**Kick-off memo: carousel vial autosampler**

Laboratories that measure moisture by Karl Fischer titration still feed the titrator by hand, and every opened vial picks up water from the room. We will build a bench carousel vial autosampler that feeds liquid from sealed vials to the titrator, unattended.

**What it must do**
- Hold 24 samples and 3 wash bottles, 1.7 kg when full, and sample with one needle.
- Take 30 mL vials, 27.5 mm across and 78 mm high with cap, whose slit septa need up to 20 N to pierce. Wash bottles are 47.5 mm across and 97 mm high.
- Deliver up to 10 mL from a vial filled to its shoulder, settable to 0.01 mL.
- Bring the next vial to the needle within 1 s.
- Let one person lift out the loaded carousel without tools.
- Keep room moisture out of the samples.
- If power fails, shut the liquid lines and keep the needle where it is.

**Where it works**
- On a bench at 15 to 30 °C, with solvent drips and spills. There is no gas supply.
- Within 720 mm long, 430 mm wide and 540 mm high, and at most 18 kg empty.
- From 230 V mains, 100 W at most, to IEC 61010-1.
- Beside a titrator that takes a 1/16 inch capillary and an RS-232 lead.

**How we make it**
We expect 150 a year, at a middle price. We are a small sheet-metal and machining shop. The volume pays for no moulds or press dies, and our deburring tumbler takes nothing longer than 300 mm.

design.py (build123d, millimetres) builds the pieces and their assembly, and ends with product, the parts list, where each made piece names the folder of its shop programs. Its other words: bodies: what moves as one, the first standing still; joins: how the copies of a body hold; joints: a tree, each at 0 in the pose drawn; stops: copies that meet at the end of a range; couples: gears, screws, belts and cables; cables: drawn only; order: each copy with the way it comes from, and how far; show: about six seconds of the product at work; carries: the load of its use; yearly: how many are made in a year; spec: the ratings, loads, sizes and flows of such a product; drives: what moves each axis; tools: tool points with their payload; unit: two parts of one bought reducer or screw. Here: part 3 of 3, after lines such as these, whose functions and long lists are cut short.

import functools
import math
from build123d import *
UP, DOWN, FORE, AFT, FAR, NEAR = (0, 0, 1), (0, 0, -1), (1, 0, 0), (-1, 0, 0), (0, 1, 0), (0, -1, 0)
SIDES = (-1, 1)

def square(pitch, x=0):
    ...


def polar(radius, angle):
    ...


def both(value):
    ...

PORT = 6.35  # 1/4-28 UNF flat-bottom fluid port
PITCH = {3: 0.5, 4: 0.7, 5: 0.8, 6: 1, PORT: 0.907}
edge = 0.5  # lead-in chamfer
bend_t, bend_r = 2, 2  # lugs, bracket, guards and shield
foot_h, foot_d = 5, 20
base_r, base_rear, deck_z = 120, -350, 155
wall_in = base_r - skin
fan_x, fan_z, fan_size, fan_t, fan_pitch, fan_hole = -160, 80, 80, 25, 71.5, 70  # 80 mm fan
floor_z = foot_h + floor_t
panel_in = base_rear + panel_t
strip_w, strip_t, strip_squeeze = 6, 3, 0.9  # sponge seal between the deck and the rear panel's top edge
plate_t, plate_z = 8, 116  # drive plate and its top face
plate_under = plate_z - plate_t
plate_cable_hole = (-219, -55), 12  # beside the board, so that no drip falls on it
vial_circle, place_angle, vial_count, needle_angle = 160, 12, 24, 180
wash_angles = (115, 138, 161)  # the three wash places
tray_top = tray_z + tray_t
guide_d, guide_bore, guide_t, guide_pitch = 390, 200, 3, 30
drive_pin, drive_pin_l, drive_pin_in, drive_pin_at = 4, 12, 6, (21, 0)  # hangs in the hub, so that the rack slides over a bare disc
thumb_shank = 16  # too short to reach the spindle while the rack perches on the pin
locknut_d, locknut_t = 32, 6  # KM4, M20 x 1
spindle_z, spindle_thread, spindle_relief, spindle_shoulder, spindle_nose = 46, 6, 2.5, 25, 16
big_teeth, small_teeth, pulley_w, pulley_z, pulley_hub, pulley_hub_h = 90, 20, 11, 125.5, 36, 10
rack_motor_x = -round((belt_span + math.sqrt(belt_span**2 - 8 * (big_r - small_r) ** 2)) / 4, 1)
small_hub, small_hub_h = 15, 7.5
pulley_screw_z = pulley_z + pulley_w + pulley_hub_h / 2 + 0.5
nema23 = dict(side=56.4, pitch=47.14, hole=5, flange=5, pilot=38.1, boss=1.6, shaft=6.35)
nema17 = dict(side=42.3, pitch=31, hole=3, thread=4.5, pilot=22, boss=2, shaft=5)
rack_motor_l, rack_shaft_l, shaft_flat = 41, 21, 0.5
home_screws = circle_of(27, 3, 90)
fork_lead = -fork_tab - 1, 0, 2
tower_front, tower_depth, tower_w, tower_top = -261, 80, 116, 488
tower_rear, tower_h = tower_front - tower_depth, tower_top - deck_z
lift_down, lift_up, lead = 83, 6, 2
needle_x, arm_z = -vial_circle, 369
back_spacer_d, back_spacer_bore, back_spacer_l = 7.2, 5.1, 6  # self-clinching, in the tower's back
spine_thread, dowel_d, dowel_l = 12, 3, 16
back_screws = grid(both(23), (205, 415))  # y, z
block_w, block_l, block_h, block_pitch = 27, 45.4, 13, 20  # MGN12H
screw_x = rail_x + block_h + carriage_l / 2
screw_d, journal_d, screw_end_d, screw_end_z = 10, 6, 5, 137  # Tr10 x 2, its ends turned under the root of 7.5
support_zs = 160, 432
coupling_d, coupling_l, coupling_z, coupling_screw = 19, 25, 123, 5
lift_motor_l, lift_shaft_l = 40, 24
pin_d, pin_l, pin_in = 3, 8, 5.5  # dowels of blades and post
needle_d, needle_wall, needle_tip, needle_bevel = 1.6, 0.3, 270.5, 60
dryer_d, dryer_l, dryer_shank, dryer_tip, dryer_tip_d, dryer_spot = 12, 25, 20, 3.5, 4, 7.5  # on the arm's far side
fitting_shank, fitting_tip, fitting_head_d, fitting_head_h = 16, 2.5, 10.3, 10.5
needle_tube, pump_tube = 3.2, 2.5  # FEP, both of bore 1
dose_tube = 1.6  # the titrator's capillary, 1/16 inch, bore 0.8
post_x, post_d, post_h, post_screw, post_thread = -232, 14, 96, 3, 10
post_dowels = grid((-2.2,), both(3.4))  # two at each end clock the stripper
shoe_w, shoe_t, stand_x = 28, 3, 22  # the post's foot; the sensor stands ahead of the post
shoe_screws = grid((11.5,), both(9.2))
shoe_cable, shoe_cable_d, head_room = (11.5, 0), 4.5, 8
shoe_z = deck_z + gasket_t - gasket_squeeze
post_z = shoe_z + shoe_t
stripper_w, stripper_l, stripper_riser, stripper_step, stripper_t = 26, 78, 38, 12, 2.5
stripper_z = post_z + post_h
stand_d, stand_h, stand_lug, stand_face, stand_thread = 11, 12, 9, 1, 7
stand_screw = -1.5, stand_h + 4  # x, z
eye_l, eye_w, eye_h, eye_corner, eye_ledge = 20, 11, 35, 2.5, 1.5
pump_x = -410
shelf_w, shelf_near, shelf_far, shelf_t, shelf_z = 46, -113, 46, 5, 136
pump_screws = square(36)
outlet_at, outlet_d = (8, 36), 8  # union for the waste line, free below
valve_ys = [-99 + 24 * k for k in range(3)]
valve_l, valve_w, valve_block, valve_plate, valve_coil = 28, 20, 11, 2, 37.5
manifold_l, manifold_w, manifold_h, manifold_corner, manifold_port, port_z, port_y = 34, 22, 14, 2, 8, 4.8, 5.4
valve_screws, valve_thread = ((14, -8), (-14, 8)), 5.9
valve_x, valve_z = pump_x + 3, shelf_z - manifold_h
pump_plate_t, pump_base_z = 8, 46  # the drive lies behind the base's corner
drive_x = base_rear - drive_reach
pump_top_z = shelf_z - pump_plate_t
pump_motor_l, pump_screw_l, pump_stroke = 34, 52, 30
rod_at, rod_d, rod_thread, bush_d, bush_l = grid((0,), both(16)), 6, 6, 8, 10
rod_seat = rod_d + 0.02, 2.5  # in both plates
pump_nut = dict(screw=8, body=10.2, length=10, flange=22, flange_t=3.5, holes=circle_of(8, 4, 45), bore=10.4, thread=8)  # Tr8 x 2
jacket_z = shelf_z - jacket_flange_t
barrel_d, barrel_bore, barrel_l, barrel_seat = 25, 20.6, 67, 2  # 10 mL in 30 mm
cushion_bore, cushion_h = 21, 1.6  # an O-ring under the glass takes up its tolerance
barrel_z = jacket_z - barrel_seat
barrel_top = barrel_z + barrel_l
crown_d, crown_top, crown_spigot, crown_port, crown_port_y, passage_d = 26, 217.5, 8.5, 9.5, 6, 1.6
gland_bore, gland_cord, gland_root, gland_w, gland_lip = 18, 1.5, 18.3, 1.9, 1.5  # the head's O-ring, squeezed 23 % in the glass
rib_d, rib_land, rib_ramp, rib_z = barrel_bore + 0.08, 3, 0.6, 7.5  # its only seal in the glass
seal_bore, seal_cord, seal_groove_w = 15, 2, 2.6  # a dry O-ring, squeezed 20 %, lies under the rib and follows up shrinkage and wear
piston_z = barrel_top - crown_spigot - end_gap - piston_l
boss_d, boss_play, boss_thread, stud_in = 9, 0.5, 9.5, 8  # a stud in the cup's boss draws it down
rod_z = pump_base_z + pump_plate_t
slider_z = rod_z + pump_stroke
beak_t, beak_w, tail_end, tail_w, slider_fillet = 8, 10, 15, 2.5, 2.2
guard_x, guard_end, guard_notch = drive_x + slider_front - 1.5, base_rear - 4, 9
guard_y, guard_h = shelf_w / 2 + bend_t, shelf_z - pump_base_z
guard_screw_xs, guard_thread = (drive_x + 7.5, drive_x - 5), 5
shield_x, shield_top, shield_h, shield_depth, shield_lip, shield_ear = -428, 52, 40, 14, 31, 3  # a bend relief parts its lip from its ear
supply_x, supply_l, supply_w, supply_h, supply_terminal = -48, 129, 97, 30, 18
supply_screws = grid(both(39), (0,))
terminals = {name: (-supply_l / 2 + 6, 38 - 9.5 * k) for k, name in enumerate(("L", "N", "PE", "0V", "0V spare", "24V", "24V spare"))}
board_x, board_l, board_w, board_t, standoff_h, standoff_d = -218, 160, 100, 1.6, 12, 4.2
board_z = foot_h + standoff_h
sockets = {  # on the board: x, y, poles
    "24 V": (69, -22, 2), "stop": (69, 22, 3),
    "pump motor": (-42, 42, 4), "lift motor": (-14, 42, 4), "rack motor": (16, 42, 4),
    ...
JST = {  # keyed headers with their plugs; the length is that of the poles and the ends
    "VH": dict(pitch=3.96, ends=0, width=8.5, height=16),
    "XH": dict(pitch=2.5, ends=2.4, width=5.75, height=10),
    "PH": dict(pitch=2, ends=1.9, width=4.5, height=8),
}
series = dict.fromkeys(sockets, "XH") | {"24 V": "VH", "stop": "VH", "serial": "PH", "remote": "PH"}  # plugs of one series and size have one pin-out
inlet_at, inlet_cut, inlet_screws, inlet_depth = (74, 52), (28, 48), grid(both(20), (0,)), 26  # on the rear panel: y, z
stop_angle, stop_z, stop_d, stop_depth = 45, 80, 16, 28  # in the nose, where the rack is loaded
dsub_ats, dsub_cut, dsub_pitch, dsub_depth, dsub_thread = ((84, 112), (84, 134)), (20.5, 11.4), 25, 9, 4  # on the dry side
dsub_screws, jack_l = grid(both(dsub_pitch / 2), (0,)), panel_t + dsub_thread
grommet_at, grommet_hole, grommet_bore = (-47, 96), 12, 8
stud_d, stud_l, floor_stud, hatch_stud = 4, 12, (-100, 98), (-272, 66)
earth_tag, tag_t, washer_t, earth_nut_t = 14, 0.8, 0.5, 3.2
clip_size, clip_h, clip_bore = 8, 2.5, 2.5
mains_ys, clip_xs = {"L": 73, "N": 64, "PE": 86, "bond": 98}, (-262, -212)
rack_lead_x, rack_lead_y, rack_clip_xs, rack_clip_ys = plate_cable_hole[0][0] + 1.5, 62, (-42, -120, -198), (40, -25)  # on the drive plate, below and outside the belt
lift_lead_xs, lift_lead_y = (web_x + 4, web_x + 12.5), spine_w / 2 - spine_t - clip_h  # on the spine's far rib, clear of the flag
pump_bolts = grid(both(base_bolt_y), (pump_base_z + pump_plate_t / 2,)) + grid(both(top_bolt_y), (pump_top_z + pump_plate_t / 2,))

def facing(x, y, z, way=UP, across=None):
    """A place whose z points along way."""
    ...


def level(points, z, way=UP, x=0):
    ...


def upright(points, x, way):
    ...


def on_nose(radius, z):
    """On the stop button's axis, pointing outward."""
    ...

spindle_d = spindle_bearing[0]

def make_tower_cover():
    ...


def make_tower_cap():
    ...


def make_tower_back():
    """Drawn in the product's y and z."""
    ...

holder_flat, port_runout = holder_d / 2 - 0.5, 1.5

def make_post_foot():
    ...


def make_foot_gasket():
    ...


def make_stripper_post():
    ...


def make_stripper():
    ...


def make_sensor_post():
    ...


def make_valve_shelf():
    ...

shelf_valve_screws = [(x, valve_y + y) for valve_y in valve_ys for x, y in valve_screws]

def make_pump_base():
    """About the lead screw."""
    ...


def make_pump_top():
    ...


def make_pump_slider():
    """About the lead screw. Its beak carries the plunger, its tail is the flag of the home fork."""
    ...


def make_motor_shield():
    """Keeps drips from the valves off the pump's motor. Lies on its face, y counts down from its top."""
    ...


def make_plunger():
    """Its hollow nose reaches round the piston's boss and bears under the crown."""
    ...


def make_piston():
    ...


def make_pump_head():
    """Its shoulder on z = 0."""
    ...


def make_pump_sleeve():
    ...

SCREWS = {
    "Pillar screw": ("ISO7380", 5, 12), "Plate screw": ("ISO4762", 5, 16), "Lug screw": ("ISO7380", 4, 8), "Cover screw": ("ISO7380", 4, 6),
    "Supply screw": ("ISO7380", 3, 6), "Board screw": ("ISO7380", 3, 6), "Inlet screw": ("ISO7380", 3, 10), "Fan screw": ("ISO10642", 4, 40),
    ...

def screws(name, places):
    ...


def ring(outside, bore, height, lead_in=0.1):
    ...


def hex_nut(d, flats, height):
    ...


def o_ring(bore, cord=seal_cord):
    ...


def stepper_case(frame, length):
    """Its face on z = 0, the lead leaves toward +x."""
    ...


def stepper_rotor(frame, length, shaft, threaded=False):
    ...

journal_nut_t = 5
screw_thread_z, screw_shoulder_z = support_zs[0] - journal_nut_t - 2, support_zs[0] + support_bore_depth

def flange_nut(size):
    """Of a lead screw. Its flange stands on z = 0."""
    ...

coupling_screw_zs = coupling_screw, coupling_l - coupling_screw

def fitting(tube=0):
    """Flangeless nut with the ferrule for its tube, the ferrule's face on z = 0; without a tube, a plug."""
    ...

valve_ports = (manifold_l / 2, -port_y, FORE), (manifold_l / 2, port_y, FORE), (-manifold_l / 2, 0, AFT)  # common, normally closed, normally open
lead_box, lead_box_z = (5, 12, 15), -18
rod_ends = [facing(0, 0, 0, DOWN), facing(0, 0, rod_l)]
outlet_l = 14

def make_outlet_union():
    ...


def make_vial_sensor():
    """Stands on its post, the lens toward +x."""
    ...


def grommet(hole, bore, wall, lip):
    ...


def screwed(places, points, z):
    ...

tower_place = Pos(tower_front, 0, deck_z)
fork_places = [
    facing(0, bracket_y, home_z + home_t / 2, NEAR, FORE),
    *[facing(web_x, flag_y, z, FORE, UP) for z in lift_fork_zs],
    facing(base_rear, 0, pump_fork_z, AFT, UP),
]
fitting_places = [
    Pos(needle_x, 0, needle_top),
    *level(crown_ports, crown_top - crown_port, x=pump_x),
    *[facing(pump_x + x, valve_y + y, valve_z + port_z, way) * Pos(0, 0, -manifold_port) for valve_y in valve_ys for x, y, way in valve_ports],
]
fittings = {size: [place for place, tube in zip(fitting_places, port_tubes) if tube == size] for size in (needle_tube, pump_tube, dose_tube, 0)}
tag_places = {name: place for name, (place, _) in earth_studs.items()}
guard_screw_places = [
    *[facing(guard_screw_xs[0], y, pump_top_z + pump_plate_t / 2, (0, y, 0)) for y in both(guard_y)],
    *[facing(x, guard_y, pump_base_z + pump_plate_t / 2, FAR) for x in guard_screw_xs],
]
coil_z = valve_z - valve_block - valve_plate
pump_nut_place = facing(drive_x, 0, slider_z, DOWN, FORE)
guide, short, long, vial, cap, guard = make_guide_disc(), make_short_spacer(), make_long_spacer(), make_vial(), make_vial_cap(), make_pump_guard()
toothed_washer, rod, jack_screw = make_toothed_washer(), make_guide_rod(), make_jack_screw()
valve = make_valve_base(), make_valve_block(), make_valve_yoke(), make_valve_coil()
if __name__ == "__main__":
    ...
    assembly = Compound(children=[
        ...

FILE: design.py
        *[place * fitting() for place in fittings[0]],  # Port plug
        tower_place * make_tower_cover(),  # Tower cover-1
        tower_place * make_tower_cap(),  # Tower cap-1
        facing(tower_rear, 0, 0, FORE, FAR) * make_tower_back(),  # Tower back-1
        *[place * ring(back_spacer_d, back_spacer_bore, back_spacer_l) for place in upright(back_screws, tower_rear, FORE)],  # Tower spacer
        *screws("Tower screw", upright(back_screws, tower_rear, AFT)),  # Tower screw
        Pos(post_x, 0, deck_z) * make_foot_gasket(),  # Foot gasket-1
        Pos(post_x, 0, shoe_z) * make_post_foot(),  # Post foot-1
        Pos(post_x + shoe_cable[0], shoe_cable[1], shoe_z) * grommet(shoe_cable_d, 3, shoe_t, 0.8),  # Sensor grommet-1
        *screws("Foot screw", level(shoe_screws, post_z, x=post_x)),  # Foot screw
        Pos(post_x, 0, post_z) * make_stripper_post(),  # Stripper post-1

        *[place * ring(pin_d, 0, pin_l, 0.3) for z in (post_z + pin_in - pin_l, stripper_z - pin_in) for place in level(post_dowels, z, x=post_x)],  # Post pin
        Pos(post_x, 0, stripper_z) * make_stripper(),  # Stripper-1
        *screws("Post screw", [facing(post_x + post_screw, 0, shoe_z, DOWN), facing(post_x + post_screw, 0, stripper_z + stripper_t)]),  # Post screw
        Pos(post_x + stand_x, 0, post_z) * make_sensor_post(),  # Sensor post-1
        *screws("Sensor post screw", [facing(post_x + stand_x, 0, shoe_z, DOWN)]),  # Sensor post screw
        Pos(post_x + stand_x, 0, post_z + stand_h) * make_vial_sensor(),  # Vial sensor-1
        *screws("Sensor screw", [facing(post_x + stand_x + stand_screw[0], stand_face - eye_w, post_z + stand_screw[1], NEAR)]),  # Sensor screw
        Pos(drive_x, 0, pump_base_z) * make_pump_base(),  # Pump base-1
        Pos(pump_x, 0, pump_top_z) * make_pump_top(),  # Pump top-1
        *screws("Pump bolt", upright(pump_bolts, panel_in, FORE)),  # Pump bolt
        Pos(drive_x, 0, pump_base_z) * stepper_case(nema17, pump_motor_l),  # Pump motor-1
        Pos(drive_x, 0, pump_base_z) * stepper_rotor(nema17, pump_motor_l, pump_screw_l, threaded=True),  # Pump motor rotor-1
        *screws("Pump motor screw", level(square(nema17["pitch"]), rod_z, x=drive_x)),  # Pump motor screw
        *[place * rod for place in level(rod_at, rod_z - rod_seat[1], x=drive_x)],  # Guide rod
        *screws("Rod foot screw", level(rod_at, pump_base_z, DOWN, drive_x)),  # Rod foot screw
        *screws("Rod screw", level(rod_at, shelf_z, UP, drive_x)),  # Rod screw
        Pos(drive_x, 0, slider_z) * make_pump_slider(),  # Pump slider-1
        *[place * ring(bush_d + 0.03, rod_d + 0.05, bush_l, 0.2) for z in (slider_z, pump_top_z - bush_l) for place in level(rod_at, z, x=drive_x)],  # Slider bush
        pump_nut_place * flange_nut(pump_nut),  # Pump nut-1
        *screws("Pump nut screw", screwed([pump_nut_place], pump_nut["holes"], pump_nut["flange_t"])),  # Pump nut screw
        Pos(pump_x, 0, pump_top_z) * make_plunger(),  # Plunger-1
        *screws("Plunger screw", [facing(pump_x, 0, pump_top_z - beak_t, DOWN)]),  # Plunger screw
        *[facing(guard_x, y, pump_base_z + guard_h / 2, (0, -y, 0), FORE) * guard for y in both(guard_y)],  # Pump guard
        *screws("Guard screw", guard_screw_places),  # Guard screw
        facing(shield_x, -guard_y - bend_t, shield_top, FAR, FORE) * make_motor_shield(),  # Motor shield-1
        *screws("Shield screw", [facing(x, -guard_y - bend_t, pump_base_z + pump_plate_t / 2, NEAR) for x in guard_screw_xs]),  # Shield screw
        Pos(pump_x, 0, piston_z) * make_piston(),  # Piston-1
        *screws("Piston stud", [facing(pump_x, 0, piston_z + stud_in)]),  # Piston stud
        Pos(pump_x, 0, piston_z + rib_z) * o_ring(seal_bore),  # O-ring-1
        Pos(pump_x, 0, barrel_z - cushion_h / 2) * o_ring(cushion_bore),  # Barrel cushion-1
        Pos(pump_x, 0, barrel_z) * ring(barrel_d, barrel_bore, barrel_l, edge),  # Glass barrel-1
        Pos(pump_x, 0, barrel_top) * make_pump_head(),  # Pump head-1
        Pos(pump_x, 0, barrel_top - crown_spigot + gland_lip + gland_w / 2) * o_ring(gland_bore, gland_cord),  # Head seal-1
        Pos(pump_x, 0, jacket_z) * make_pump_sleeve(),  # Pump sleeve-1
        Pos(pump_x, 0, shelf_z) * make_valve_shelf(),  # Valve shelf-1
        *screws("Shelf screw", level(pump_screws, shelf_z + shelf_t, x=pump_x)),  # Shelf screw
        *[Pos(pump_x, y, valve_z) * valve[0] for y in valve_ys],  # Valve base
        *[Pos(valve_x, y, valve_z) * valve[1] for y in valve_ys],  # Valve block
        *[Pos(valve_x, y, valve_z - valve_block) * valve[2] for y in valve_ys],  # Valve yoke
        *[Pos(valve_x, y, coil_z) * valve[3] for y in valve_ys],  # Valve coil
        *screws("Valve screw", level(shelf_valve_screws, shelf_z + shelf_t, x=pump_x)),  # Valve screw
        Pos(pump_x + outlet_at[0], outlet_at[1], shelf_z + shelf_t) * make_outlet_union(),  # Outlet union-1
        facing(pump_x + outlet_at[0], outlet_at[1], shelf_z, DOWN) * hex_nut(outlet_d, 10, 3),  # Outlet nut-1
    ])


# ================================================================ tubes and wiring
def spot(place, *point):
    return tuple((place * Pos(*point)).position)


def entry(body, at, way):
    return [body, [round(v, 2) for v in at], [round(v, 3) for v in way.normalized()]]


def wire(d, colour, *corners):
    """Straight runs, with bends of 3.5 diameters."""
    points = [Vector(c) for c in corners]
    through = [entry("frame", points[0], points[1] - points[0])]
    for before, corner, after in zip(points, points[1:], points[2:]):
        come, go = (corner - before).normalized(), (after - corner).normalized()
        reach = 3.5 * d * math.tan(math.radians(come.get_angle(go)) / 2)
        through += [entry("frame", corner - come * reach, come), entry("frame", corner + go * reach, go)]
    return {"d": d, "finish": f"{colour} plastic", "through": through + [entry("frame", points[-1], points[-1] - points[-2])]}


def twin(*corners, d=1.2, colours=("red", "black")):
    """Two cores or leads side by side."""
    points, shift = [Vector(c) for c in corners], Vector(1, 1, 1) * 0.375 * d
    shifts = [shift] * len(points)
    for end, beside in ((0, 1), (-1, -2)):
        way = (points[beside] - points[end]).normalized()
        shifts[end] = shift - way * shift.dot(way)
    return [wire(d, colour, *(p + s * side for p, s in zip(points, shifts))) for colour, side in zip(colours, SIDES)]


def tube(d, start, between, end, on_arm=0):
    """FEP tube in a free curve from one fitting to another; its first points may ride on the arm."""
    (a, out), (b, back) = start, end
    points = [Vector(p) for p in (a, *between, b)]
    ways = [out, *((q - p).normalized() + (r - q).normalized() for p, q, r in zip(points, points[1:], points[2:])), -back]
    return {"d": d, "finish": "#e4e4ea plastic", "through": [entry("arm" if k < on_arm else "frame", p, w) for k, (p, w) in enumerate(zip(points, ways))]}


def mouth(k):
    """The end of a fitting's bore, and the way out of it."""
    place = fitting_places[k]
    return spot(place, 0, 0, fitting_shank + fitting_head_h), Vector(spot(place, 0, 0, 1)) - place.position


def from_socket(name, height, dx=0):
    x, y, _ = sockets[name]
    return (board_x + x + dx, y, board_z + board_t + JST[series[name]]["height"]), (board_x + x + dx, y, height)


def to_socket(name, height, dx=0):
    return reversed(from_socket(name, height, dx))


def to_terminal(name, height):
    x, y = terminals[name]
    return (supply_x + x, y, height), (supply_x + x, y, floor_z + supply_terminal)


def in_bundle(layer):
    """The leads to the pump lie in slanted layers in their tie and grommet: y and z of one."""
    return grommet_at[0] + layer / math.sqrt(2), grommet_at[1] - layer / math.sqrt(2)


def on_floor(core, start, end):
    return [(x, mains_ys[core], floor_z + clip_h) for x in (start, end)]


def motor_lead(face_x, face_z, frame, length, way=1):
    return face_x + way * (frame["side"] / 2 + 4), 0, face_z + 5 - length


def valve_wire(k):
    (y, z), rise = in_bundle(0.2 - 1.25 * k), 119.6 - 2.3 * k
    x, lead_z = valve_x - valve_l / 2 - 1.3, coil_z + lead_box_z + lead_box[2] / 2
    way_out = (-326, y, z), (-364 + 2.3 * k, y, z), (-364 + 2.3 * k, -32, rise)
    return twin(*from_socket(f"valve {k + 1}", z), *way_out, (x, -32, rise), (x, valve_ys[k], rise), (x, valve_ys[k], lead_z))


inlet_back = base_rear + inlet_depth
tag_mouths = {name: spot(place, earth_tag, 0, 2) for name, place in tag_places.items()}
fork_leads = [spot(place, *fork_lead) for place in fork_places]
rack_lead, lift_lead, pump_lead = motor_lead(rack_motor_x, plate_z, nema23, rack_motor_l, -1), motor_lead(screw_x, plate_under, nema17, lift_motor_l), motor_lead(drive_x, pump_base_z, nema17, pump_motor_l)
lift_ways, lift_rows = ([(x, lift_lead_y) for x in xs] for xs in ([screw_x + dx for dx in both(1.2)], lift_lead_xs))
clipped_z, home_lead = plate_z + clip_h, in_bundle(2)
eye_cable, plate_way_y = (post_x + shoe_cable[0], shoe_cable[1]), plate_cable_hole[0][1]
eye_loop = (*eye_cable, 135), (eye_cable[0], plate_way_y, 135), (eye_cable[0], plate_way_y, 24), (-238, plate_way_y, 24), (-238, plate_way_y, 56)  # a drip loop
outlet_mouth = (pump_x + outlet_at[0], outlet_at[1], shelf_z + shelf_t + 3), Vector(UP)

# Liquid flows one way through the syringe: needle, valve 1, the pump's near port, its far port, valve 3, the bridge, valve 2; 1.6 mL in all.
#   Valves 1 and 3 are plugged at the rear, so at rest, stopped or without power the needle, the pump and the titrator line are all shut.
#   Valve 2 gives waste when it is on, by the loop to the outlet union. At rest it gives the titrator's capillary (400 long, 0.2 mL),
#   which starts in its rear nut, ends in the cell and stays full. Nothing is under gas pressure.
#   Draw: valve 1 on, plunger down at 1 mm/s (0.33 mL/s, 10 mL a stroke); air follows through the drying tube and the needle's sleeve.
#   Rinse, then prime: valves 3 and 2 on, plunger up; 3 mL of wash liquid, then 3 mL of the next sample, sweep all lines to waste.
#   Purge, after each of them: valve 3 alone; 0.6 mL, three times what it holds, sweep the capillary into the cell, which titrates itself dry.
#   Dose: valve 3 alone, once the cell is dry. The line is full of the same sample to its tip, so the cell gets what the plunger displaces.
#   The needle reaches 51 mm below the cap's top. A vial filled to its shoulder gives 14 mL: prime, purge and 10 mL of doses.
#   The controller counts what it draws from each vial and stops there.
tubes = [
    tube(needle_tube, mouth(0), [(-165, -2, 417), (-178, -10, 430), (-206, -29, 436), (-239, -54, 421), (-260, -72, 386), (-265, -89, 331), (-257, -106, 268), (-260, -118, 221), (-277, -126, 177), (-300, -128, 150), (-332, -128, 135), (-351, -123, 130), (-362, -111, 128)], mouth(3), on_arm=3),
    tube(pump_tube, mouth(1), [(-404, -10, 249), (-387, -22, 266), (-363, -42, 279), (-335, -66, 284), (-312, -82, 278), (-292, -98, 262), (-279, -114, 230), (-282, -124, 196), (-294, -128, 175), (-312, -129, 157), (-338, -127, 143), (-355, -119, 137), (-362, -101, 131)], mouth(4)),
    tube(pump_tube, mouth(2), [(-409, 9, 241), (-406, 20, 243.5), (-400, 31, 242), (-391, 44, 237), (-380, 58, 226), (-365, 68, 197), (-358, 62, 170), (-356, 42, 151), (-356, 12, 143), (-356, -20, 141), (-358, -36, 136), (-365, -44, 129)], mouth(10)),
    tube(pump_tube, mouth(9), [(-361, -68.4, 121)], mouth(6)),
    tube(pump_tube, outlet_mouth, [(-396, 29, 156), (-382, 7, 169), (-361, -28, 183), (-339, -64, 196), (-315, -89, 208), (-294, -104, 214), (-277, -117, 210), (-269, -128, 196), (-272, -134, 181), (-283, -135, 167), (-304, -134, 154), (-335, -131, 146), (-355, -121, 144), (-358, -96, 141), (-363, -77, 133)], mouth(7)),
]

# Mains: 100 to 240 V, 1 A from the switched and fused inlet to the supply, 0.75 mm2.
# Earth, to IEC 61010-1: every lead has a stud, a toothed washer and a nut of its own, on bare metal. The inlet's stud in the rear panel
#   is never undone in service. Three more studs in that panel bond the supply, the bottom plate and the wall, each directly; the wall
#   bonds the service cover, and the tower is bonded by its masked lugs.
# 24 V, 4.5 A: supply to the board and its 3.15 A fuse, 1 mm2. It feeds the fan (0.1 A), the four forks and the vial sensor (0.1 A) and the 5 V converter.
# Motor rail, 24 V, 2 A: from 24 V through the stop button's break contact, which cuts all three motors and the valves.
#   Its plug has three poles, the middle one empty, and the supply's has two: forced on the other's header, neither closes a circuit.
#   Rack motor 1.2 A, lift motor 0.5 A, pump motor 0.65 A a phase, set on the drivers: one A4988 (2 A) and one four-core cable each.
#   Valves 1 to 3, 0.15 A each, and the fan: one MOSFET with a flyback diode and two cores each.
# 5 V, 0.5 A: controller, drivers' logic, RS-232. Rack home, needle up, needle down and plunger home: one input and one three-core lead each.
#   Vial: one input and two thin leads, one with the supply's two cores and one with the signal.
# The two links to the titrator have plugs of a finer pitch, so that neither goes on a sensor's 24 V or on a motor's output.
# Every lead is fitted with its plug on: the plugs pass holes of 12 mm and more, and the slit grommets go in after them.
#   The vial sensor's leads are threaded through the post's foot on the bench, and their plug passes the deck's slot.
wires = [
    wire(2.4, "brown", (inlet_back, 82, 44), (-304, 82, 44), *on_floor("L", -278, -145), (-122, 66, 44), *to_terminal("L", 44)),
    wire(2.4, "blue", (inlet_back, 74, 36), (-302, 74, 36), *on_floor("N", -278, -150), (-128, 56, 50), *to_terminal("N", 50)),
    wire(2.4, "green", (inlet_back, 66, 36), (-313, 66, 36), (-313, 30, 36), (-346, 30, 36), tag_mouths["inlet"]),
    wire(2.4, "green", tag_mouths["to supply"], (-346, 54, 92), (-312, 54, 92), (-312, 90, 58), *on_floor("PE", -280, -145), (-114, 78, 58), *to_terminal("PE", 58)),
    wire(2.4, "green", tag_mouths["to floor"], (*tag_mouths["to floor"][:2], 50), (-300, 98, 35), *on_floor("bond", -280, -150), tag_mouths["floor"]),
    wire(2.4, "green", tag_mouths["to wall"], (*tag_mouths["to wall"][:2], 112), (*tag_mouths["wall"][:2], 112), tag_mouths["wall"]),
    wire(2.4, "green", tag_mouths["to cover"], (-292, *tag_mouths["to cover"][1:]), (-292, 90, 57), (-272, 90, 40), (*tag_mouths["cover"][:2], 40), tag_mouths["cover"]),
    wire(2.4, "red", *from_socket("24 V", 46, 2), *to_terminal("24V", 46)),
    wire(2.4, "black", *from_socket("24 V", 52, -2), *to_terminal("0V", 52)),
    wire(4.5, "grey", *from_socket("stop", stop_z), (-120, 42, stop_z), (42, 42, stop_z), on_nose(base_r - stop_depth, stop_z).position),
    wire(4, "grey", *from_socket("rack motor", rack_lead[2]), (-145, *rack_lead[1:]), rack_lead),
    wire(4, "grey", *from_socket("lift motor", lift_lead[2]), (-255, *lift_lead[1:]), lift_lead),
    wire(4, "grey", *from_socket("pump motor", 50), (-303, 38, 50), (-322, *pump_lead[1:]), pump_lead),
    *valve_wire(0), *valve_wire(1), *valve_wire(2),
    *twin(*from_socket("fan", 45), (-184, -70, 45), (-184, fan_t - wall_in, 45)),
    wire(
        2.2, "black", fork_leads[0], (-21, *fork_leads[0][1:]), (-27, rack_lead_y, clipped_z), (rack_lead_x, rack_lead_y, clipped_z), (rack_lead_x, -33, clipped_z),
        (rack_lead_x, plate_way_y, 133), (rack_lead_x, plate_way_y, 64), (rack_lead_x, -22, 64), *to_socket("rack home", 64),
    ),
    wire(2.2, "black", fork_leads[1], (*fork_leads[1][:2], 266), (*lift_rows[0], 252), (*lift_rows[0], 190), (*lift_ways[0], 135), (*lift_ways[0], 58), *to_socket("needle down", 58)),
    wire(
        2.2, "black", fork_leads[2], (*fork_leads[2][:2], 358), (*lift_rows[0], 346), (*lift_rows[0], 330), (*lift_rows[1], 314), (*lift_rows[1], 190),
        (*lift_ways[1], 145), (*lift_ways[1], 70), *to_socket("needle up", 48),
    ),
    wire(2.2, "black", fork_leads[3], (*fork_leads[3][:2], 78), (fork_leads[3][0], -36, 78), (-368, home_lead[0], 78), (-368, *home_lead), (-326, *home_lead), (-326, -30, 46), *to_socket("plunger home", 46)),
    *twin((-217.5, -1.5, post_z + stand_h), (-217.5, -1.5, 167), (*eye_cable, 161.5), *eye_loop, *to_socket("vial", 56), d=1.5, colours=("black", "black")),
    wire(3.5, "grey", *from_socket("serial", 70), (-268, -22, 84), (-268, 84, 84), (-296, *dsub_ats[0]), (panel_in + dsub_depth, *dsub_ats[0])),
    wire(3.5, "grey", *from_socket("remote", 90), (-262, 84, 90), (-296, *dsub_ats[1]), (panel_in + dsub_depth, *dsub_ats[1])),
]


# ================================================================ product
def copies(name, last, first=1):
    return [f"{name}-{k}" for k in range(first, last + 1)]


def one(*names):
    return [f"{name}-1" for name in names]


def thread(d, pitch, start, end, male=False):
    return {"male": male, "d": d, "pitch": pitch, "from": list(start), "to": list(end)}


def tapped(m, places, depth):
    return [thread(m, PITCH[m], spot(place, 0, 0, 0), spot(place, 0, 0, -depth)) for place in places]


def made(name, material, finish, **more):
    return {name: {"folder": name.lower().replace(" ", "_"), "material": material, "finish": finish, **more}}


def bought(name, what, finish=None, grams=None, **more):
    return {name: {"bought": what, **({"finish": finish} if finish else {}), **({"grams": grams} if grams else {}), **more}}


def put(names, way, travel):
    return {"put": [names] if isinstance(names, str) else names, "from": list(way), "travel": travel}


def group(name, *steps):
    return {"group": name, "steps": list(steps)}


def first(*names):
    return {"put": list(names)}


STEEL, STRONG, SHEET_ALU, ALU, STAINLESS = "steel DC01", "structural steel S355", "aluminium 5052-H32", "aluminium 6061-T6", "stainless steel 303"
WHITE, PAINTED, BLACK, BLUE = "#d9dfd3 paint", "#1c1c1e paint", "#1c1c1e anodised aluminium", "#4a52d8 anodised aluminium"
DARK, MILKY = "#1e1e20 plastic", "#dcdee4 plastic"
RACK_MOTOR = "stepper motor 57 x 41, 1.8 deg, 1.4 A, 0.55 N m"
LIFT_MOTOR = "stepper motor 42 x 40, 1.8 deg, 1.2 A, 0.4 N m"
PUMP_MOTOR = "stepper motor 42 x 34, 1 A, 0.26 N m, with lead screw Tr8x2 and nut"
LEAD_SCREW = "lead screw Tr10x2 with machined ends and bronze flange nut"
RAIL = "profile rail MGN12 x 245 with block MGN12H"
VALVE = "3/2 rocker solenoid valve 24 V 3.6 W on a PVDF base with brass inserts, ports 1/4-28"
BLACK_SCREWS = "Fan screw", "Arm screw", "Holder screw", "Post screw", "Foot screw", "Guide screw", "Guard screw", "Shield screw"
fitting_thread = thread(PORT, PITCH[PORT], (0, 0, fitting_tip), (0, 0, fitting_shank - 1.5), male=True)

pieces = {
    **made("Base wall", STEEL, WHITE), **made("Deck", STEEL, WHITE), **made("Deck collar", "mild steel S235", WHITE), **made("Lug", STEEL, WHITE),
    **made("Rear panel", STEEL, WHITE), **made("Tower cover", STEEL, WHITE), **made("Tower cap", STEEL, WHITE), **made("Tower back", STEEL, WHITE),
    **made("Service cover", STEEL, WHITE), **made("Deck upstand", "mild steel S235", WHITE), **made("Bearing spacer", STAINLESS, "stainless steel"),
    **made("Bottom plate", SHEET_ALU, "aluminium"), **made("Pillar", ALU, "aluminium"), **made("Drive plate", ALU, "aluminium"),
    **made("Bearing housing", ALU, "aluminium"), **made("Motor plate", SHEET_ALU, "aluminium"), **made("Drive disc", ALU, "aluminium"),
    **made("Spindle", STAINLESS, "stainless steel", threads=[thread(spindle_d, 1, (0, 0, 0), (0, 0, spindle_thread), male=True)]),
    **made("Home disc", "stainless steel 304", "stainless steel"), **made("Fork bracket", STEEL, "zinc steel"),
    **made("Rack hub", ALU, BLACK), **made("Floor disc", SHEET_ALU, BLACK), **made("Guide disc", SHEET_ALU, BLACK),
    **made("Short spacer", ALU, BLACK), **made("Long spacer", ALU, BLACK),
    **made("Spine", ALU, "aluminium"), **made("Screw support", ALU, "aluminium"), **made("Bearing retainer", STEEL, "zinc steel"),
    **made("End stop", ALU, "aluminium"), **made("Carriage", ALU, "aluminium"), **made("Lift flag", "stainless steel 304", "stainless steel"),
    **made("Arm blade", ALU, BLUE), **made("Arm head", ALU, BLUE),
    **made("Needle holder", "stainless steel 316", "blackened steel"),
    **made("Needle", "stainless steel 316", "stainless steel"), **made("Needle sleeve", "stainless steel 316", "stainless steel"),
    **made("Needle hub", "stainless steel 316", "stainless steel"), **made("Foot gasket", "rubber EPDM", "black rubber"),
    **made("Post foot", SHEET_ALU, BLACK), **made("Stripper post", ALU, BLACK), **made("Stripper", STRONG, PAINTED), **made("Sensor post", ALU, BLACK),
    **made("Valve shelf", SHEET_ALU, BLACK), **made("Pump base", ALU, BLACK), **made("Pump top", ALU, BLACK),
    **made("Pump slider", ALU, BLACK), **made("Pump guard", STEEL, PAINTED), **made("Motor shield", STRONG, PAINTED),
    **made("Plunger", ALU, "aluminium"), **made("Piston", "PTFE", "white plastic"),
    **made("Pump head", "PTFE", "white plastic"), **made("Pump sleeve", ALU, "aluminium"),
    **made("Controller board", "FR4", "green plastic"),
    **{name: {"bought": f"{standard} M{d}x{length}", "finish": "blackened steel" if name in BLACK_SCREWS else "stainless steel"} for name, (standard, d, length) in SCREWS.items()},
    **bought("Foot", f"FOOT {foot_d}x{foot_h}"), **bought("Standoff", f"STANDOFF M3x{standoff_h}"), **bought("Clinch nut", "CLINCH M4"), **bought("Small clinch nut", "CLINCH M3"),
    **bought("Earth stud", f"STUD M{stud_d}x{stud_l}"), **bought("Earth nut", "ISO4032 M4"), **bought("Fan nut", "ISO10511 M4"), **bought("Inlet nut", "ISO10511 M3"),
    **bought("Tension washer", "ISO7089 M4"), **bought("Blade pin", f"ISO2338 {pin_d}x{pin_l}"),
    **bought("Guide rod", f"ground stainless shaft {rod_d} h6, ends tapped M3", "stainless steel", 15, threads=tapped(3, rod_ends, rod_thread)),
    **bought("Slider bush", f"sintered bronze bush {rod_d}x{bush_d}x{bush_l}", "brass", 1.5),
    **bought("Lead clip", "self-adhesive cable clip for 2.5 mm", "white plastic", 0.2, material="PA6"), **bought("Cable tie", "cable tie 2.5 on a self-adhesive mount", "white plastic", 0.8, material="PA6"),
    **bought("Journal nut", "bearing lock nut M6x0.75, self-locking", "steel", 2, threads=[thread(journal_d, 0.75, (0, 0, 0), (0, 0, journal_nut_t))]),
    **bought("Toothed washer", "toothed lock washer DIN 6797 A 4.3", "steel"), **bought("Circlip", "DIN6799 5"),
    **bought("Drive pin", f"taper-nosed locating pin {drive_pin} m6 x {drive_pin_l}, hardened stainless", "stainless steel", 1), **bought("Spine dowel", f"ISO2338 {dowel_d}x{dowel_l}"), **bought("Post pin", f"ISO2338 {pin_d}x{pin_l}"),
    **bought("Spindle bearing outer", "BEARING 6004"), **bought("Spindle bearing inner", "BEARING 6004"),
    **bought("Screw bearing outer", "BEARING 626"), **bought("Screw bearing inner", "BEARING 626"),
    **bought("O-ring", f"ORING {seal_bore}x{seal_cord}", material="rubber EPDM"), **bought("Barrel cushion", f"ORING {cushion_bore}x{seal_cord}", material="rubber EPDM"),
    **bought("Head seal", f"ORING {gland_bore}x{gland_cord}", material="rubber FFKM"),  # the only rubber that the sample wets
    **bought("Panel seal", f"self-adhesive closed-cell EPDM sponge strip {strip_w} x {strip_t}", "black rubber", 1, material="foam"),
    **bought("Tower spacer", f"self-clinching unthreaded spacer, bore {back_spacer_bore}, {back_spacer_l} long", "zinc steel", 1),
    **bought("Lock nut", "bearing lock nut KM4 M20x1, self-locking", "steel", 19, threads=[thread(spindle_d, 1, (0, 0, 0), (0, 0, locknut_t))]),
    **bought("Thumb screw", f"knurled thumb screw DIN 653 M6x{thumb_shank}", "blackened steel", 20, threads=[thread(6, 1, (0, 0, 0), (0, 0, -thumb_shank), male=True)]),
    **bought("Rack motor", RACK_MOTOR, PAINTED, 340), **bought("Rack motor rotor", RACK_MOTOR, "steel", 130),
    **bought("Lift motor", LIFT_MOTOR, PAINTED, 210, threads=tapped(3, level(square(nema17["pitch"]), 0), 4.5)), **bought("Lift motor rotor", LIFT_MOTOR, "steel", 70),
    **bought("Pump motor", PUMP_MOTOR, PAINTED, 170, threads=tapped(3, level(square(nema17["pitch"]), 0), 4.5)), **bought("Pump motor rotor", PUMP_MOTOR, "steel", 80),
    **bought("Pump nut", PUMP_MOTOR, "brass", 12), **bought("Lead nut", LEAD_SCREW, "brass", 26),
    **bought("Lead screw", LEAD_SCREW, "stainless steel", 140, threads=[thread(journal_d, 0.75, (0, 0, screw_thread_z), (0, 0, support_zs[0] + 1), male=True)]),
    **bought("Rail", RAIL, "steel", 160), **bought("Rail block", RAIL, "steel", 54, threads=tapped(3, upright(square(block_pitch), block_h, FORE), 4)),
    **bought("Coupling", "beam coupling 19 x 25, bores 5", "aluminium", 15, threads=tapped(4, [facing(0, -coupling_d / 2, z, NEAR) for z in coupling_screw_zs], 7)),
    **bought("Spindle pulley", "timing pulley HTD 3M, 90 teeth, bored 20 and tapped to order", "aluminium", 175, threads=tapped(3, level(home_screws, pulley_w), 7) + tapped(5, [facing(0, -pulley_hub / 2, pulley_screw_z - pulley_z, NEAR)], 8)),
    **bought("Motor pulley", "timing pulley HTD 3M, 20 teeth, bore 6.35", "aluminium", 10, threads=tapped(3, [facing(0, -small_hub / 2, -small_hub_h / 2, NEAR)], 4.3)),
    **bought("Belt", "timing belt HTD 3M-360, 9 wide", "black rubber", 8, material="rubber CR"),
    **bought("Optical fork", "slot photomicrosensor 5 to 24 V, NPN, with lead", DARK, 3), **bought("Vial sensor", "photoelectric proximity sensor 24 V, NPN, with lead", DARK, 12),
    **bought("Power supply", "enclosed power supply 100 to 240 V, 24 V 4.5 A, 108 W", "aluminium", 340, threads=tapped(3, level(supply_screws, 0, DOWN), 4)),
    **bought("Mains inlet", "IEC 60320 C14 inlet 250 V 10 A with switch and fuse T2A", DARK, 30),
    **bought("D-sub socket", "D-sub socket DE-9 with M3 nuts", "steel", 7, threads=tapped(3, level(dsub_screws, 0), dsub_thread)),
    **bought("Jack screw", "D-sub jack screw M3x6, 5 across flats", "steel", 0.8, threads=[thread(3, PITCH[3], (0, 0, 0), (0, 0, -jack_l), male=True)]),
    **bought("Stop button", "latching stop button 16 mm, break contact 24 V 5 A", "red plastic", 18, threads=[thread(stop_d, 1, (0, 0, 0), (0, 0, -12), male=True)]),
    **bought("Stop button nut", "panel nut M16x1", "steel", 2, threads=[thread(stop_d, 1, (0, 0, 0), (0, 0, 3))]),
    **bought("Grommet", "slit cable grommet 12 x 8", "black rubber", 1, material="rubber EPDM"), **bought("Ring terminal", "crimp ring terminal M4", "brass", 1),
    **bought("Lift grommet", "slit cable grommet 12 x 6", "black rubber", 1, material="rubber EPDM"), **bought("Sensor grommet", "cable grommet 4.5 x 3", "black rubber", 0.1, material="rubber EPDM"),
    **bought("Rack grommet", "slit cable grommet 12 x 6", "black rubber", 1, material="rubber EPDM"),
    **bought("Power plug", "JST VH header and plug, 2 poles, 10 A", "white plastic", 2), **bought("Two-pole plug", "JST XH header and plug, 2 poles, 3 A", "white plastic", 1),
    **bought("Stop plug", "JST VH header and plug, 3 poles, 10 A", "white plastic", 3),
    **bought("Serial plug", "JST PH header and plug, 3 poles, 2 A", "white plastic", 0.5), **bought("Remote plug", "JST PH header and plug, 4 poles, 2 A", "white plastic", 0.5),
    **bought("Three-pole plug", "JST XH header and plug, 3 poles, 3 A", "white plastic", 1), **bought("Four-pole plug", "JST XH header and plug, 4 poles, 3 A", "white plastic", 1),
    **bought("Fan", "fan 80 x 25, 24 V 2 W", DARK, 80), **bought("Fan guard", "plastic finger guard for an 80 mm fan", DARK, 14),
    **bought("Hole plug", "snap-in hole plug 16 mm", "#c8ccc8 plastic", 1, material="PA6"),
    **bought("Valve base", VALVE, "#c4c8d4 plastic", 16, threads=tapped(3, level(valve_screws, manifold_h), valve_thread) + tapped(PORT, [facing(x, y, port_z, way) for x, y, way in valve_ports], manifold_port - port_runout)),
    **bought("Valve block", VALVE, DARK, 9), **bought("Valve yoke", VALVE, "steel", 8), **bought("Valve coil", VALVE, DARK, 62),
    **bought("Tube fitting", f"flangeless tube nut 1/4-28 with ETFE ferrule for {needle_tube} mm tube", MILKY, 1.2, threads=[fitting_thread]),
    **bought("Small tube fitting", f"flangeless tube nut 1/4-28 with ETFE ferrule for {pump_tube} mm tube", MILKY, 1.2, threads=[fitting_thread]),
    **bought("Capillary fitting", f"flangeless tube nut 1/4-28 with ETFE ferrule for {dose_tube} mm tube", MILKY, 1.3, threads=[fitting_thread]),
    **bought("Port plug", "ETFE plug 1/4-28 for flat-bottom ports", MILKY, 1.4, threads=[fitting_thread]),
    **bought("Drying tube", "drying tube with molecular sieve 3 A, 1/4-28 flat-bottom", MILKY, 3, threads=[thread(PORT, PITCH[PORT], (0, 0, dryer_tip), (0, 0, dryer_shank - 1.5), male=True)]),
    **bought("Outlet union", f"push-in bulkhead union M8x1 for {pump_tube} mm tube", DARK, 2, threads=[thread(outlet_d, 1, (0, 0, 0), (0, 0, -outlet_l), male=True)]),
    **bought("Outlet nut", "panel nut M8x1", DARK, 1, threads=[thread(outlet_d, 1, (0, 0, 0), (0, 0, 3))]),
    **bought("Glass barrel", "precision-bore glass syringe barrel 10 mL, 25 x 67", "clear", 24, material="glass"),
    **bought("Vial", "amber glass vial 30 mL, neck 24-400", "#3a3210 plastic", 19, material="glass", prop=True),
    **bought("Vial cap", "open-top screw cap 24-400", "#242424 plastic", 2.5, material="PP", prop=True),
    **bought("Septum", "pre-slit PTFE-faced silicone septum 22 mm", "white rubber", 1, material="silicone", prop=True),
    **bought("Wash bottle", "wash bottle 125 mL, PP", "#d4d8e8 plastic", 15, material="PP", prop=True),
}

vials, septa, caps = (copies(name, vial_count) for name in ("Vial", "Septum", "Vial cap"))
board_plugs = one("Power plug", "Stop plug", "Serial plug", "Remote plug") + copies("Two-pole plug", 4) + copies("Three-pole plug", 5) + copies("Four-pole plug", 3)
valve_parts = [[f"Valve {part}-{k}" for part in ("base", "block", "yoke", "coil")] for k in (1, 2, 3)]
front_fittings = ["Tube fitting-2", *copies("Small tube fitting", 7, 3)]
rear_fittings = ["Capillary fitting-1", *copies("Port plug", 2)]
panel_earths, wall_earths = copies("Earth stud", 5, 2), copies("Earth stud", 7, 6)
floor_clips, spine_clips, plate_clips = copies("Lead clip", 8), copies("Lead clip", 14, 9), copies("Lead clip", 19, 15)


def bearing(kind, k):
    return [f"{kind} bearing outer-{k}", f"{kind} bearing inner-{k}"]


bodies = {
    "frame": one("Bottom plate"),
    "rack": one("Spindle", "Lock nut", "Spindle pulley", "Spindle pulley screw", "Home disc", "Drive disc", "Drive pin", "Drive disc screw", "Rack hub", "Thumb screw", "Floor disc", "Wash bottle", "Bearing spacer")
    + copies("Spindle bearing inner", 2) + copies("Home disc screw", 3) + copies("Hub screw", 4) + copies("Guide disc", 2) + copies("Short spacer", 6) + copies("Long spacer", 6)
    + copies("Spacer screw", 6) + copies("Guide screw", 6) + vials + septa + caps,
    "rack rotor": one("Rack motor rotor", "Motor pulley", "Motor pulley screw"),
    "arm": one("Rail block", "Carriage", "Lead nut", "Lift flag", "Arm head", "Needle holder", "Holder screw", "Needle", "Needle hub", "Needle sleeve", "Drying tube", "Tube fitting")
    + copies("Carriage screw", 4) + copies("Nut screw", 4) + copies("Arm blade", 2) + copies("Blade pin", 4) + copies("Blade screw", 4) + copies("Arm screw", 4),
    "lift screw": one("Lift motor rotor", "Coupling", "Lead screw", "Journal nut", "Circlip") + copies("Coupling screw", 2) + copies("Screw bearing inner", 3),
    "plunger": one("Pump nut", "Pump slider", "Plunger", "Plunger screw", "Piston", "Piston stud", "O-ring") + copies("Pump nut screw", 4) + copies("Slider bush", 4),
    "pump screw": one("Pump motor rotor"),
}


def joined(names, to, how):
    return [[name, to, how] for name in names]


def lugs(numbers, way, nut_way):
    """Each lug gets its nut before it is welded in."""
    return [step for k in numbers for step in (group(f"lug {k}", first(f"Lug-{k}"), put(f"Clinch nut-{k}", nut_way, 10)), put(f"@lug {k}", way, 30))]


def earthing(numbers, way):
    return [put(f"{name}-{k}", way, 15) for k in numbers for name in ("Ring terminal", "Toothed washer", "Earth nut")]

# Screws and set screws in what turns or travels go in with medium thread locker.
joins = [
    # TIG seams, ground flush; the lugs are spot welded
    ["Deck-1", "Base wall-1", "weld"], ["Deck collar-1", "Deck-1", "weld"], ["Deck upstand-1", "Deck-1", "weld"], ["Tower cap-1", "Tower cover-1", "weld"],
    *joined(copies("Lug", 8), "Base wall-1", "weld"), *joined(copies("Lug", 12, 9), "Tower cover-1", "weld"),
    # laser welded without filler, from outside: the sleeve at the holder's mouth, the needle on the face of its hub
    ["Needle sleeve-1", "Needle holder-1", "weld"], ["Needle-1", "Needle hub-1", "weld"],
    # self-adhesive
    *joined(copies("Foot", 4) + floor_clips, "Bottom plate-1", "glue"), *joined(spine_clips, "Spine-1", "glue"), *joined(plate_clips + one("Cable tie"), "Drive plate-1", "glue"),
    ["Panel seal-1", "Deck-1", "glue"],
    # self-clinching: the sheet flows into their grooves
    *joined(copies("Standoff", 6) + one("Earth stud"), "Bottom plate-1", "press"), *joined(panel_earths + copies("Small clinch nut", 6, 5), "Rear panel-1", "press"),
    *joined(wall_earths + copies("Clinch nut", 18, 13), "Base wall-1", "press"), ["Earth stud-8", "Service cover-1", "press"],
    *[[f"Clinch nut-{k}", f"Lug-{k}", "press"] for k in range(1, 13)], *joined(copies("Clinch nut", 26, 19), "Motor plate-1", "press"),
    *joined(copies("Small clinch nut", 2), "Deck-1", "press"), *joined(copies("Small clinch nut", 4, 3), "Fork bracket-1", "press"),
    *joined(copies("Tower spacer", 4), "Tower back-1", "press"),
    *joined(copies("Hole plug", 2), "Base wall-1", "snap"),
    ["Grommet-1", "Rear panel-1", "snap"], *joined(one("Lift grommet", "Rack grommet"), "Drive plate-1", "snap"), ["Sensor grommet-1", "Post foot-1", "snap"],
    *joined(board_plugs, "Controller board-1", "solder"),  # the headers are soldered, their plugs come off
    *joined(copies("Spindle bearing outer", 2), "Bearing housing-1", "press"), *joined(copies("Spindle bearing inner", 2), "Spindle-1", "press"),
    *joined(copies("Screw bearing outer", 2), "Screw support-1", "press"), ["Screw bearing outer-3", "Screw support-2", "press"],
    ["Drive pin-1", "Rack hub-1", "press"], *joined(copies("Spine dowel", 2), "Spine-1", "press"), *joined(copies("Post pin", 4), "Stripper post-1", "press"),
    *joined(copies("Blade pin", 4), "Carriage-1", "press"), *joined(copies("Slider bush", 4), "Pump slider-1", "press"),
    *joined(vials + one("Wash bottle"), "Floor disc-1", "rests"),
]

stop_way, rack_lift = (*polar(1, stop_angle), 0), 20
order = [
    first("Bottom plate-1"),
    put(copies("Standoff", 6) + one("Earth stud"), DOWN, 20), put(copies("Foot", 4), DOWN, 10), put(floor_clips, UP, 10),
    put(copies("Pillar", 4), UP, 20), put(copies("Pillar screw", 4), DOWN, 20),
    put("Power supply-1", UP, 120), put(copies("Supply screw", 2), DOWN, 15),
    group("board", first("Controller board-1"), put(board_plugs, UP, 10)), put("@board", UP, 120), put(copies("Board screw", 6), UP, 15),
    *earthing((1,), UP),
    group(
        "drive", first("Drive plate-1"), put(one("Lift grommet", "Rack grommet"), UP, 15), put(plate_clips, UP, 10), put("Cable tie-1", DOWN, 10),
        group(
            "cartridge", first("Bearing housing-1"), put(bearing("Spindle", 2), UP, 20), put("Spindle-1", UP, 90),
            put("Bearing spacer-1", DOWN, 60), put(bearing("Spindle", 1), DOWN, 30), put("Lock nut-1", DOWN, 15),
        ),
        put("@cartridge", DOWN, 90), put(copies("Housing screw", 4), UP, 20),
        put("Spindle pulley-1", UP, 70), put("Spindle pulley screw-1", NEAR, 15),
        group(
            "rack motor", first("Motor plate-1"), put(copies("Clinch nut", 26, 19), UP, 10), put(one("Rack motor", "Rack motor rotor"), DOWN, 30),
            put(copies("Rack motor screw", 4), DOWN, 15), put("Motor pulley-1", UP, 25), put("Motor pulley screw-1", NEAR, 10),
        ),
        put("@rack motor", UP, 80), put(copies("Tension washer", 4), DOWN, 10), put(copies("Tension screw", 4), DOWN, 20),
        {"put": ["Belt-1"], "in_place": "wound"},  # an endless belt, laid over both pulleys with the motor slid in
        put("Home disc-1", UP, 60), put(copies("Home disc screw", 3), UP, 15),
        group("rack fork", first("Fork bracket-1"), put(copies("Small clinch nut", 4, 3), FAR, 10), put("Optical fork-1", NEAR, 15), put(copies("Fork screw", 2), NEAR, 15)),
        put("@rack fork", FAR, 30), put(copies("Bracket screw", 2), UP, 15),
        group(
            "lift", first("Spine-1"), put(copies("Spine dowel", 2), DOWN, 15),
            put("Rail-1", FORE, 30), put(copies("Rail screw", 10), FORE, 20), put("Rail block-1", UP, 110),
            put(copies("Optical fork", 3, 2), FORE, 30), put(copies("Fork screw", 6, 3), FORE, 30), put(spine_clips, NEAR, 3),
            put(copies("End stop", 2), FORE, 30), put(copies("End stop screw", 2), FORE, 30),
            group(
                "screw", first("Lead screw-1"),
                group(
                    "carriage", first("Carriage-1"), put(copies("Blade pin", 2), NEAR, 10), put(copies("Blade pin", 4, 3), FAR, 10),
                    put("Lead nut-1", UP, 20), put(copies("Nut screw", 4), UP, 20),
                ),
                put("@carriage", UP, 110),
                group("fixed end", first("Screw support-1"), put(bearing("Screw", 2), DOWN, 20), put(bearing("Screw", 1), DOWN, 20), put("Bearing retainer-1", DOWN, 10), put(copies("Retainer screw", 4), DOWN, 15)),
                put("@fixed end", DOWN, 50), put("Journal nut-1", DOWN, 30),
                put(bearing("Screw", 3), UP, 15), put("Circlip-1", AFT, 15), put("Screw support-2", UP, 20),
                put("Coupling-1", DOWN, 20), put("Coupling screw-2", NEAR, 15),
            ),
            put("@screw", FORE, 50), put(copies("Support screw", 4), FORE, 30), put(copies("Carriage screw", 4), FORE, 45),
        ),
        put(one("Lift motor", "Lift motor rotor"), DOWN, 40), put(copies("Lift motor screw", 4), UP, 15),
        put("@lift", UP, 30), put(copies("Spine screw", 4), DOWN, 25), put("Coupling screw-1", NEAR, 15),
    ),
    put("@drive", UP, 90), put(copies("Plate screw", 4), UP, 25),
    group(
        "shell", first("Base wall-1"), put(copies("Clinch nut", 18, 13), NEAR, 10), put(wall_earths, FAR, 15), *lugs(range(1, 5), DOWN, UP), *lugs(range(5, 9), AFT, FORE),
        group("deck", first("Deck-1"), put(copies("Small clinch nut", 2), DOWN, 10), put(one("Deck collar", "Deck upstand"), UP, 10)), put("@deck", UP, 10),
        put("Panel seal-1", DOWN, 10), put("Stop button-1", stop_way, 40), put("Stop button nut-1", [-v for v in stop_way], 35),
        put(copies("Hole plug", 2), NEAR, 15), *earthing((6, 7), NEAR),
        put("Fan-1", FAR, 30), put("Fan guard-1", NEAR, 15), put(copies("Fan screw", 4), NEAR, 45), put(copies("Fan nut", 4), FAR, 15),
    ),
    put("@shell", UP, 460), put(copies("Lug screw", 4), DOWN, 15),
    put("Arm blade-1", NEAR, 30), put(copies("Blade screw", 2), NEAR, 20), put("Arm blade-2", FAR, 30), put("Lift flag-1", FORE, 50), put(copies("Blade screw", 4, 3), FAR, 20),
    group("tower", first("Tower cover-1"), *lugs(range(9, 13), AFT, FORE), put("Tower cap-1", UP, 20)), put("@tower", FORE, 175),
    group("tower back", first("Tower back-1"), put(copies("Tower spacer", 4), AFT, 10)), put("@tower back", AFT, 20), put(copies("Tower screw", 4) + copies("Cover screw", 8, 5), AFT, 15),
    put("Drive disc-1", UP, 30), put("Drive disc screw-1", NEAR, 30),
    group(
        "stripper stand", first("Stripper post-1"), put(copies("Post pin", 2), DOWN, 10), put(copies("Post pin", 4, 3), UP, 10), put("Post foot-1", DOWN, 10), put("Post screw-1", DOWN, 15),
        put("Sensor grommet-1", UP, 10), put("Sensor post-1", UP, 10), put("Sensor post screw-1", DOWN, 15),
    ),
    put("Foot gasket-1", UP, 10), put("@stripper stand", UP, 15), put(copies("Foot screw", 2), UP, 15), put("Vial sensor-1", NEAR, 20), put("Sensor screw-1", NEAR, 25),
    put("Stripper-1", UP, 15), put("Post screw-2", UP, 15),
    group(
        "arm head", first("Arm head-1"),
        group("holder", first("Needle holder-1"), put("Needle sleeve-1", DOWN, 20)),
        put("@holder", DOWN, 40), put("Holder screw-1", NEAR, 25), put("Drying tube-1", FAR, 25),
        group("needle", first("Needle-1"), put("Needle hub-1", UP, 10)), put("@needle", UP, 120), put("Tube fitting-1", UP, 15),
    ),
    put("@arm head", FORE, 60), put(copies("Arm screw", 2), NEAR, 20), put(copies("Arm screw", 4, 3), FAR, 20),
    group(
        "rear", first("Rear panel-1"), put(panel_earths, AFT, 20), put(copies("Small clinch nut", 6, 5), FORE, 10), put("Grommet-1", AFT, 10), *earthing((2, 3, 4, 5), FORE),
        put("Mains inlet-1", AFT, 40), put(copies("Inlet screw", 2), AFT, 15), put(copies("Inlet nut", 2), FORE, 15),
        put(copies("D-sub socket", 2), FORE, 15), put(copies("Jack screw", 4), AFT, 10),
        put("Optical fork-4", AFT, 20), put(copies("Fork screw", 8, 7), AFT, 15),
        group(
            "pump", first("Pump base-1"), put(copies("Guide rod", 2), UP, 10), put(copies("Rod foot screw", 2), DOWN, 20),
            put(one("Pump motor", "Pump motor rotor"), DOWN, 70), put(copies("Pump motor screw", 4), UP, 20),
            group(
                "slider", first("Pump slider-1"), put(copies("Slider bush", 2), DOWN, 15), put(copies("Slider bush", 4, 3), UP, 15),
                put("Pump nut-1", DOWN, 20), put(copies("Pump nut screw", 4), DOWN, 20),
            ),
            put("@slider", UP, 55), put("Pump top-1", UP, 20), put(copies("Rod screw", 2), UP, 20),
            put("Pump guard-1", NEAR, 30), put("Guard screw-1", NEAR, 10), put("Motor shield-1", NEAR, 30), put(copies("Shield screw", 2), NEAR, 15),
            put("Pump guard-2", FAR, 30), put(copies("Guard screw", 4, 2), FAR, 10),
            put("Valve shelf-1", UP, 20), put("Barrel cushion-1", UP, 20),
            group("piston", first("Plunger-1"), put("Piston stud-1", UP, 25), put("O-ring-1", UP, 20), put("Piston-1", UP, 20)),
            group("head", first("Pump head-1"), put("Head seal-1", DOWN, 10)),
            group("syringe", first("Glass barrel-1"), put("@piston", DOWN, 65), put("@head", UP, 15)), put("@syringe", UP, 20),
            {**put("Pump sleeve-1", UP, 95), "turn": {"at": [pump_x, 0, jacket_z], "axis": UP, "angle": 90}},
            put(copies("Shelf screw", 4), UP, 20), put("Plunger screw-1", DOWN, 20),  # tightened last, where the glass has centred the piston
            put(copies("Small tube fitting", 2), UP, 15),
            *[put(parts, DOWN, 20) for parts in valve_parts], put(copies("Valve screw", 6), UP, 15),
            put(front_fittings, FORE, 15), put(rear_fittings, AFT, 15),
            put("Outlet union-1", UP, 20), put("Outlet nut-1", DOWN, 15),
        ),
        put("@pump", AFT, 30), put(copies("Pump bolt", 4), FORE, 20),
    ),
    put("@rear", AFT, 50), put(copies("Cover screw", 4), AFT, 15),
    group("hatch", first("Service cover-1"), put("Earth stud-8", FAR, 15), *earthing((8,), NEAR)), put("@hatch", FAR, 30), put(copies("Cover screw", 14, 9), FAR, 15),
    group(
        "rack", first("Rack hub-1"), put("Drive pin-1", DOWN, 25), put("Floor disc-1", DOWN, 15), put(copies("Hub screw", 4), DOWN, 15),
        put(copies("Short spacer", 6), UP, 10), put("Guide disc-1", UP, 25),
        put(copies("Long spacer", 6), UP, 10), put(copies("Spacer screw", 6), DOWN, 30), put("Guide disc-2", UP, 10), put(copies("Guide screw", 6), UP, 15),
        put(vials + one("Wash bottle"), UP, 60), put(septa, UP, 10), put(caps, UP, 20),
    ),
    {"put": ["@rack"], "path": [[0, 0, rack_lift], [guide_d, 0, 0]]}, put("Thumb screw-1", UP, 25),  # loaded, it clears the drive disc by 6 mm and the stripper by 8
]

turns_per_mm = 360 / lead
product = {
    "name": "Carousel vial autosampler",
    "yearly": 150,
    "pieces": pieces,
    "bodies": bodies,
    "joins": joins,
    "joints": [
        {"name": "rack", "type": "hinge", "on": "frame", "moves": "rack", "at": [0, 0, plate_z], "axis": UP},
        {"name": "rack rotor", "type": "hinge", "on": "frame", "moves": "rack rotor", "at": [rack_motor_x, 0, plate_z], "axis": UP},
        {"name": "needle", "type": "slide", "on": "frame", "moves": "arm", "at": [needle_x, 0, arm_z], "axis": UP, "range": [-lift_down, lift_up]},
        {"name": "lift screw", "type": "hinge", "on": "frame", "moves": "lift screw", "at": [screw_x, 0, support_zs[0]], "axis": UP},
        {"name": "plunger", "type": "slide", "on": "frame", "moves": "plunger", "at": [drive_x, 0, slider_z], "axis": UP, "range": [-pump_stroke, 0]},
        {"name": "pump screw", "type": "hinge", "on": "frame", "moves": "pump screw", "at": [drive_x, 0, pump_base_z], "axis": UP},
    ],
    "stops": [
        {"joint": "needle", "at": -lift_down, "between": ["Carriage-1", "End stop-1"]},
        {"joint": "needle", "at": lift_up, "between": ["Carriage-1", "End stop-2"]},
        {"joint": "plunger", "at": -pump_stroke, "between": ["Pump slider-1", "Pump base-1"]},
        {"joint": "plunger", "at": 0, "between": ["Pump slider-1", "Pump top-1"]},
    ],
    "couples": [
        {"follows": "rack rotor", "drive": "rack", "between": ["Motor pulley-1", "Spindle pulley-1"], "belt": "Belt-1"},
        {"follows": "lift screw", "drive": "needle", "ratio": -turns_per_mm, "between": ["Lead screw-1", "Lead nut-1"], "unit": True},
        {"follows": "pump screw", "drive": "plunger", "ratio": -turns_per_mm, "between": ["Pump motor rotor-1", "Pump nut-1"], "unit": True},
    ],
    # At the currents set, in microsteps, the motors give 0.33, 0.12 and 0.12 N m. Rack: x 4.5 x 0.9. The screws lock themselves and
    # pass on about a quarter, which keeps the squeeze of arm and plunger under 150 N. Below the stripper the needle's point has no guard.
    # The rack indexes on a sine ramp of 0.5 s, which asks 0.46 N m when it is full. The needle goes down only while the fork sees the place's slot.
    "drives": [
        {"joint": "rack", "by": one("Rack motor", "Rack motor rotor"), "rated": 1, "peak": 1.35, "speed": 48},
        {"joint": "needle", "by": one("Lift motor", "Lift motor rotor"), "rated": 50, "peak": 100, "speed": 20},
        {"joint": "plunger", "by": one("Pump motor", "Pump motor rotor"), "rated": 60, "peak": 90, "speed": 10},
    ],
    "tools": [
        {"on": "Needle-1", "at": [needle_x, 0, needle_tip], "payload_kg": 0.06},  # one filled vial
        {"on": "Floor disc-1", "at": [0, 0, tray_top], "payload_kg": 1.7},
    ],
    "cables": tubes + wires,
    "carries": [{"on": ["Floor disc-1"], "newtons": 17}, {"on": ["Needle holder-1"], "newtons": 50, "way": UP}],
    "order": order,
    "show": [
        {"move": {"rack": -2 * place_angle}, "seconds": 1},
        {"move": {"needle": -lift_down}, "seconds": 1.2},
        {"move": {"plunger": -pump_stroke}, "seconds": 0.8},
        {"move": {"needle": 0}, "seconds": 1},
        {"move": {"plunger": 0, "rack": needle_angle - wash_angles[0]}, "seconds": 1.9},
        {"move": {"needle": -lift_down}, "seconds": 1},
    ],
    "spec": {"size": [640, guide_d, tower_top], "grams": 14000, "volts": 230, "watts": 100},
}
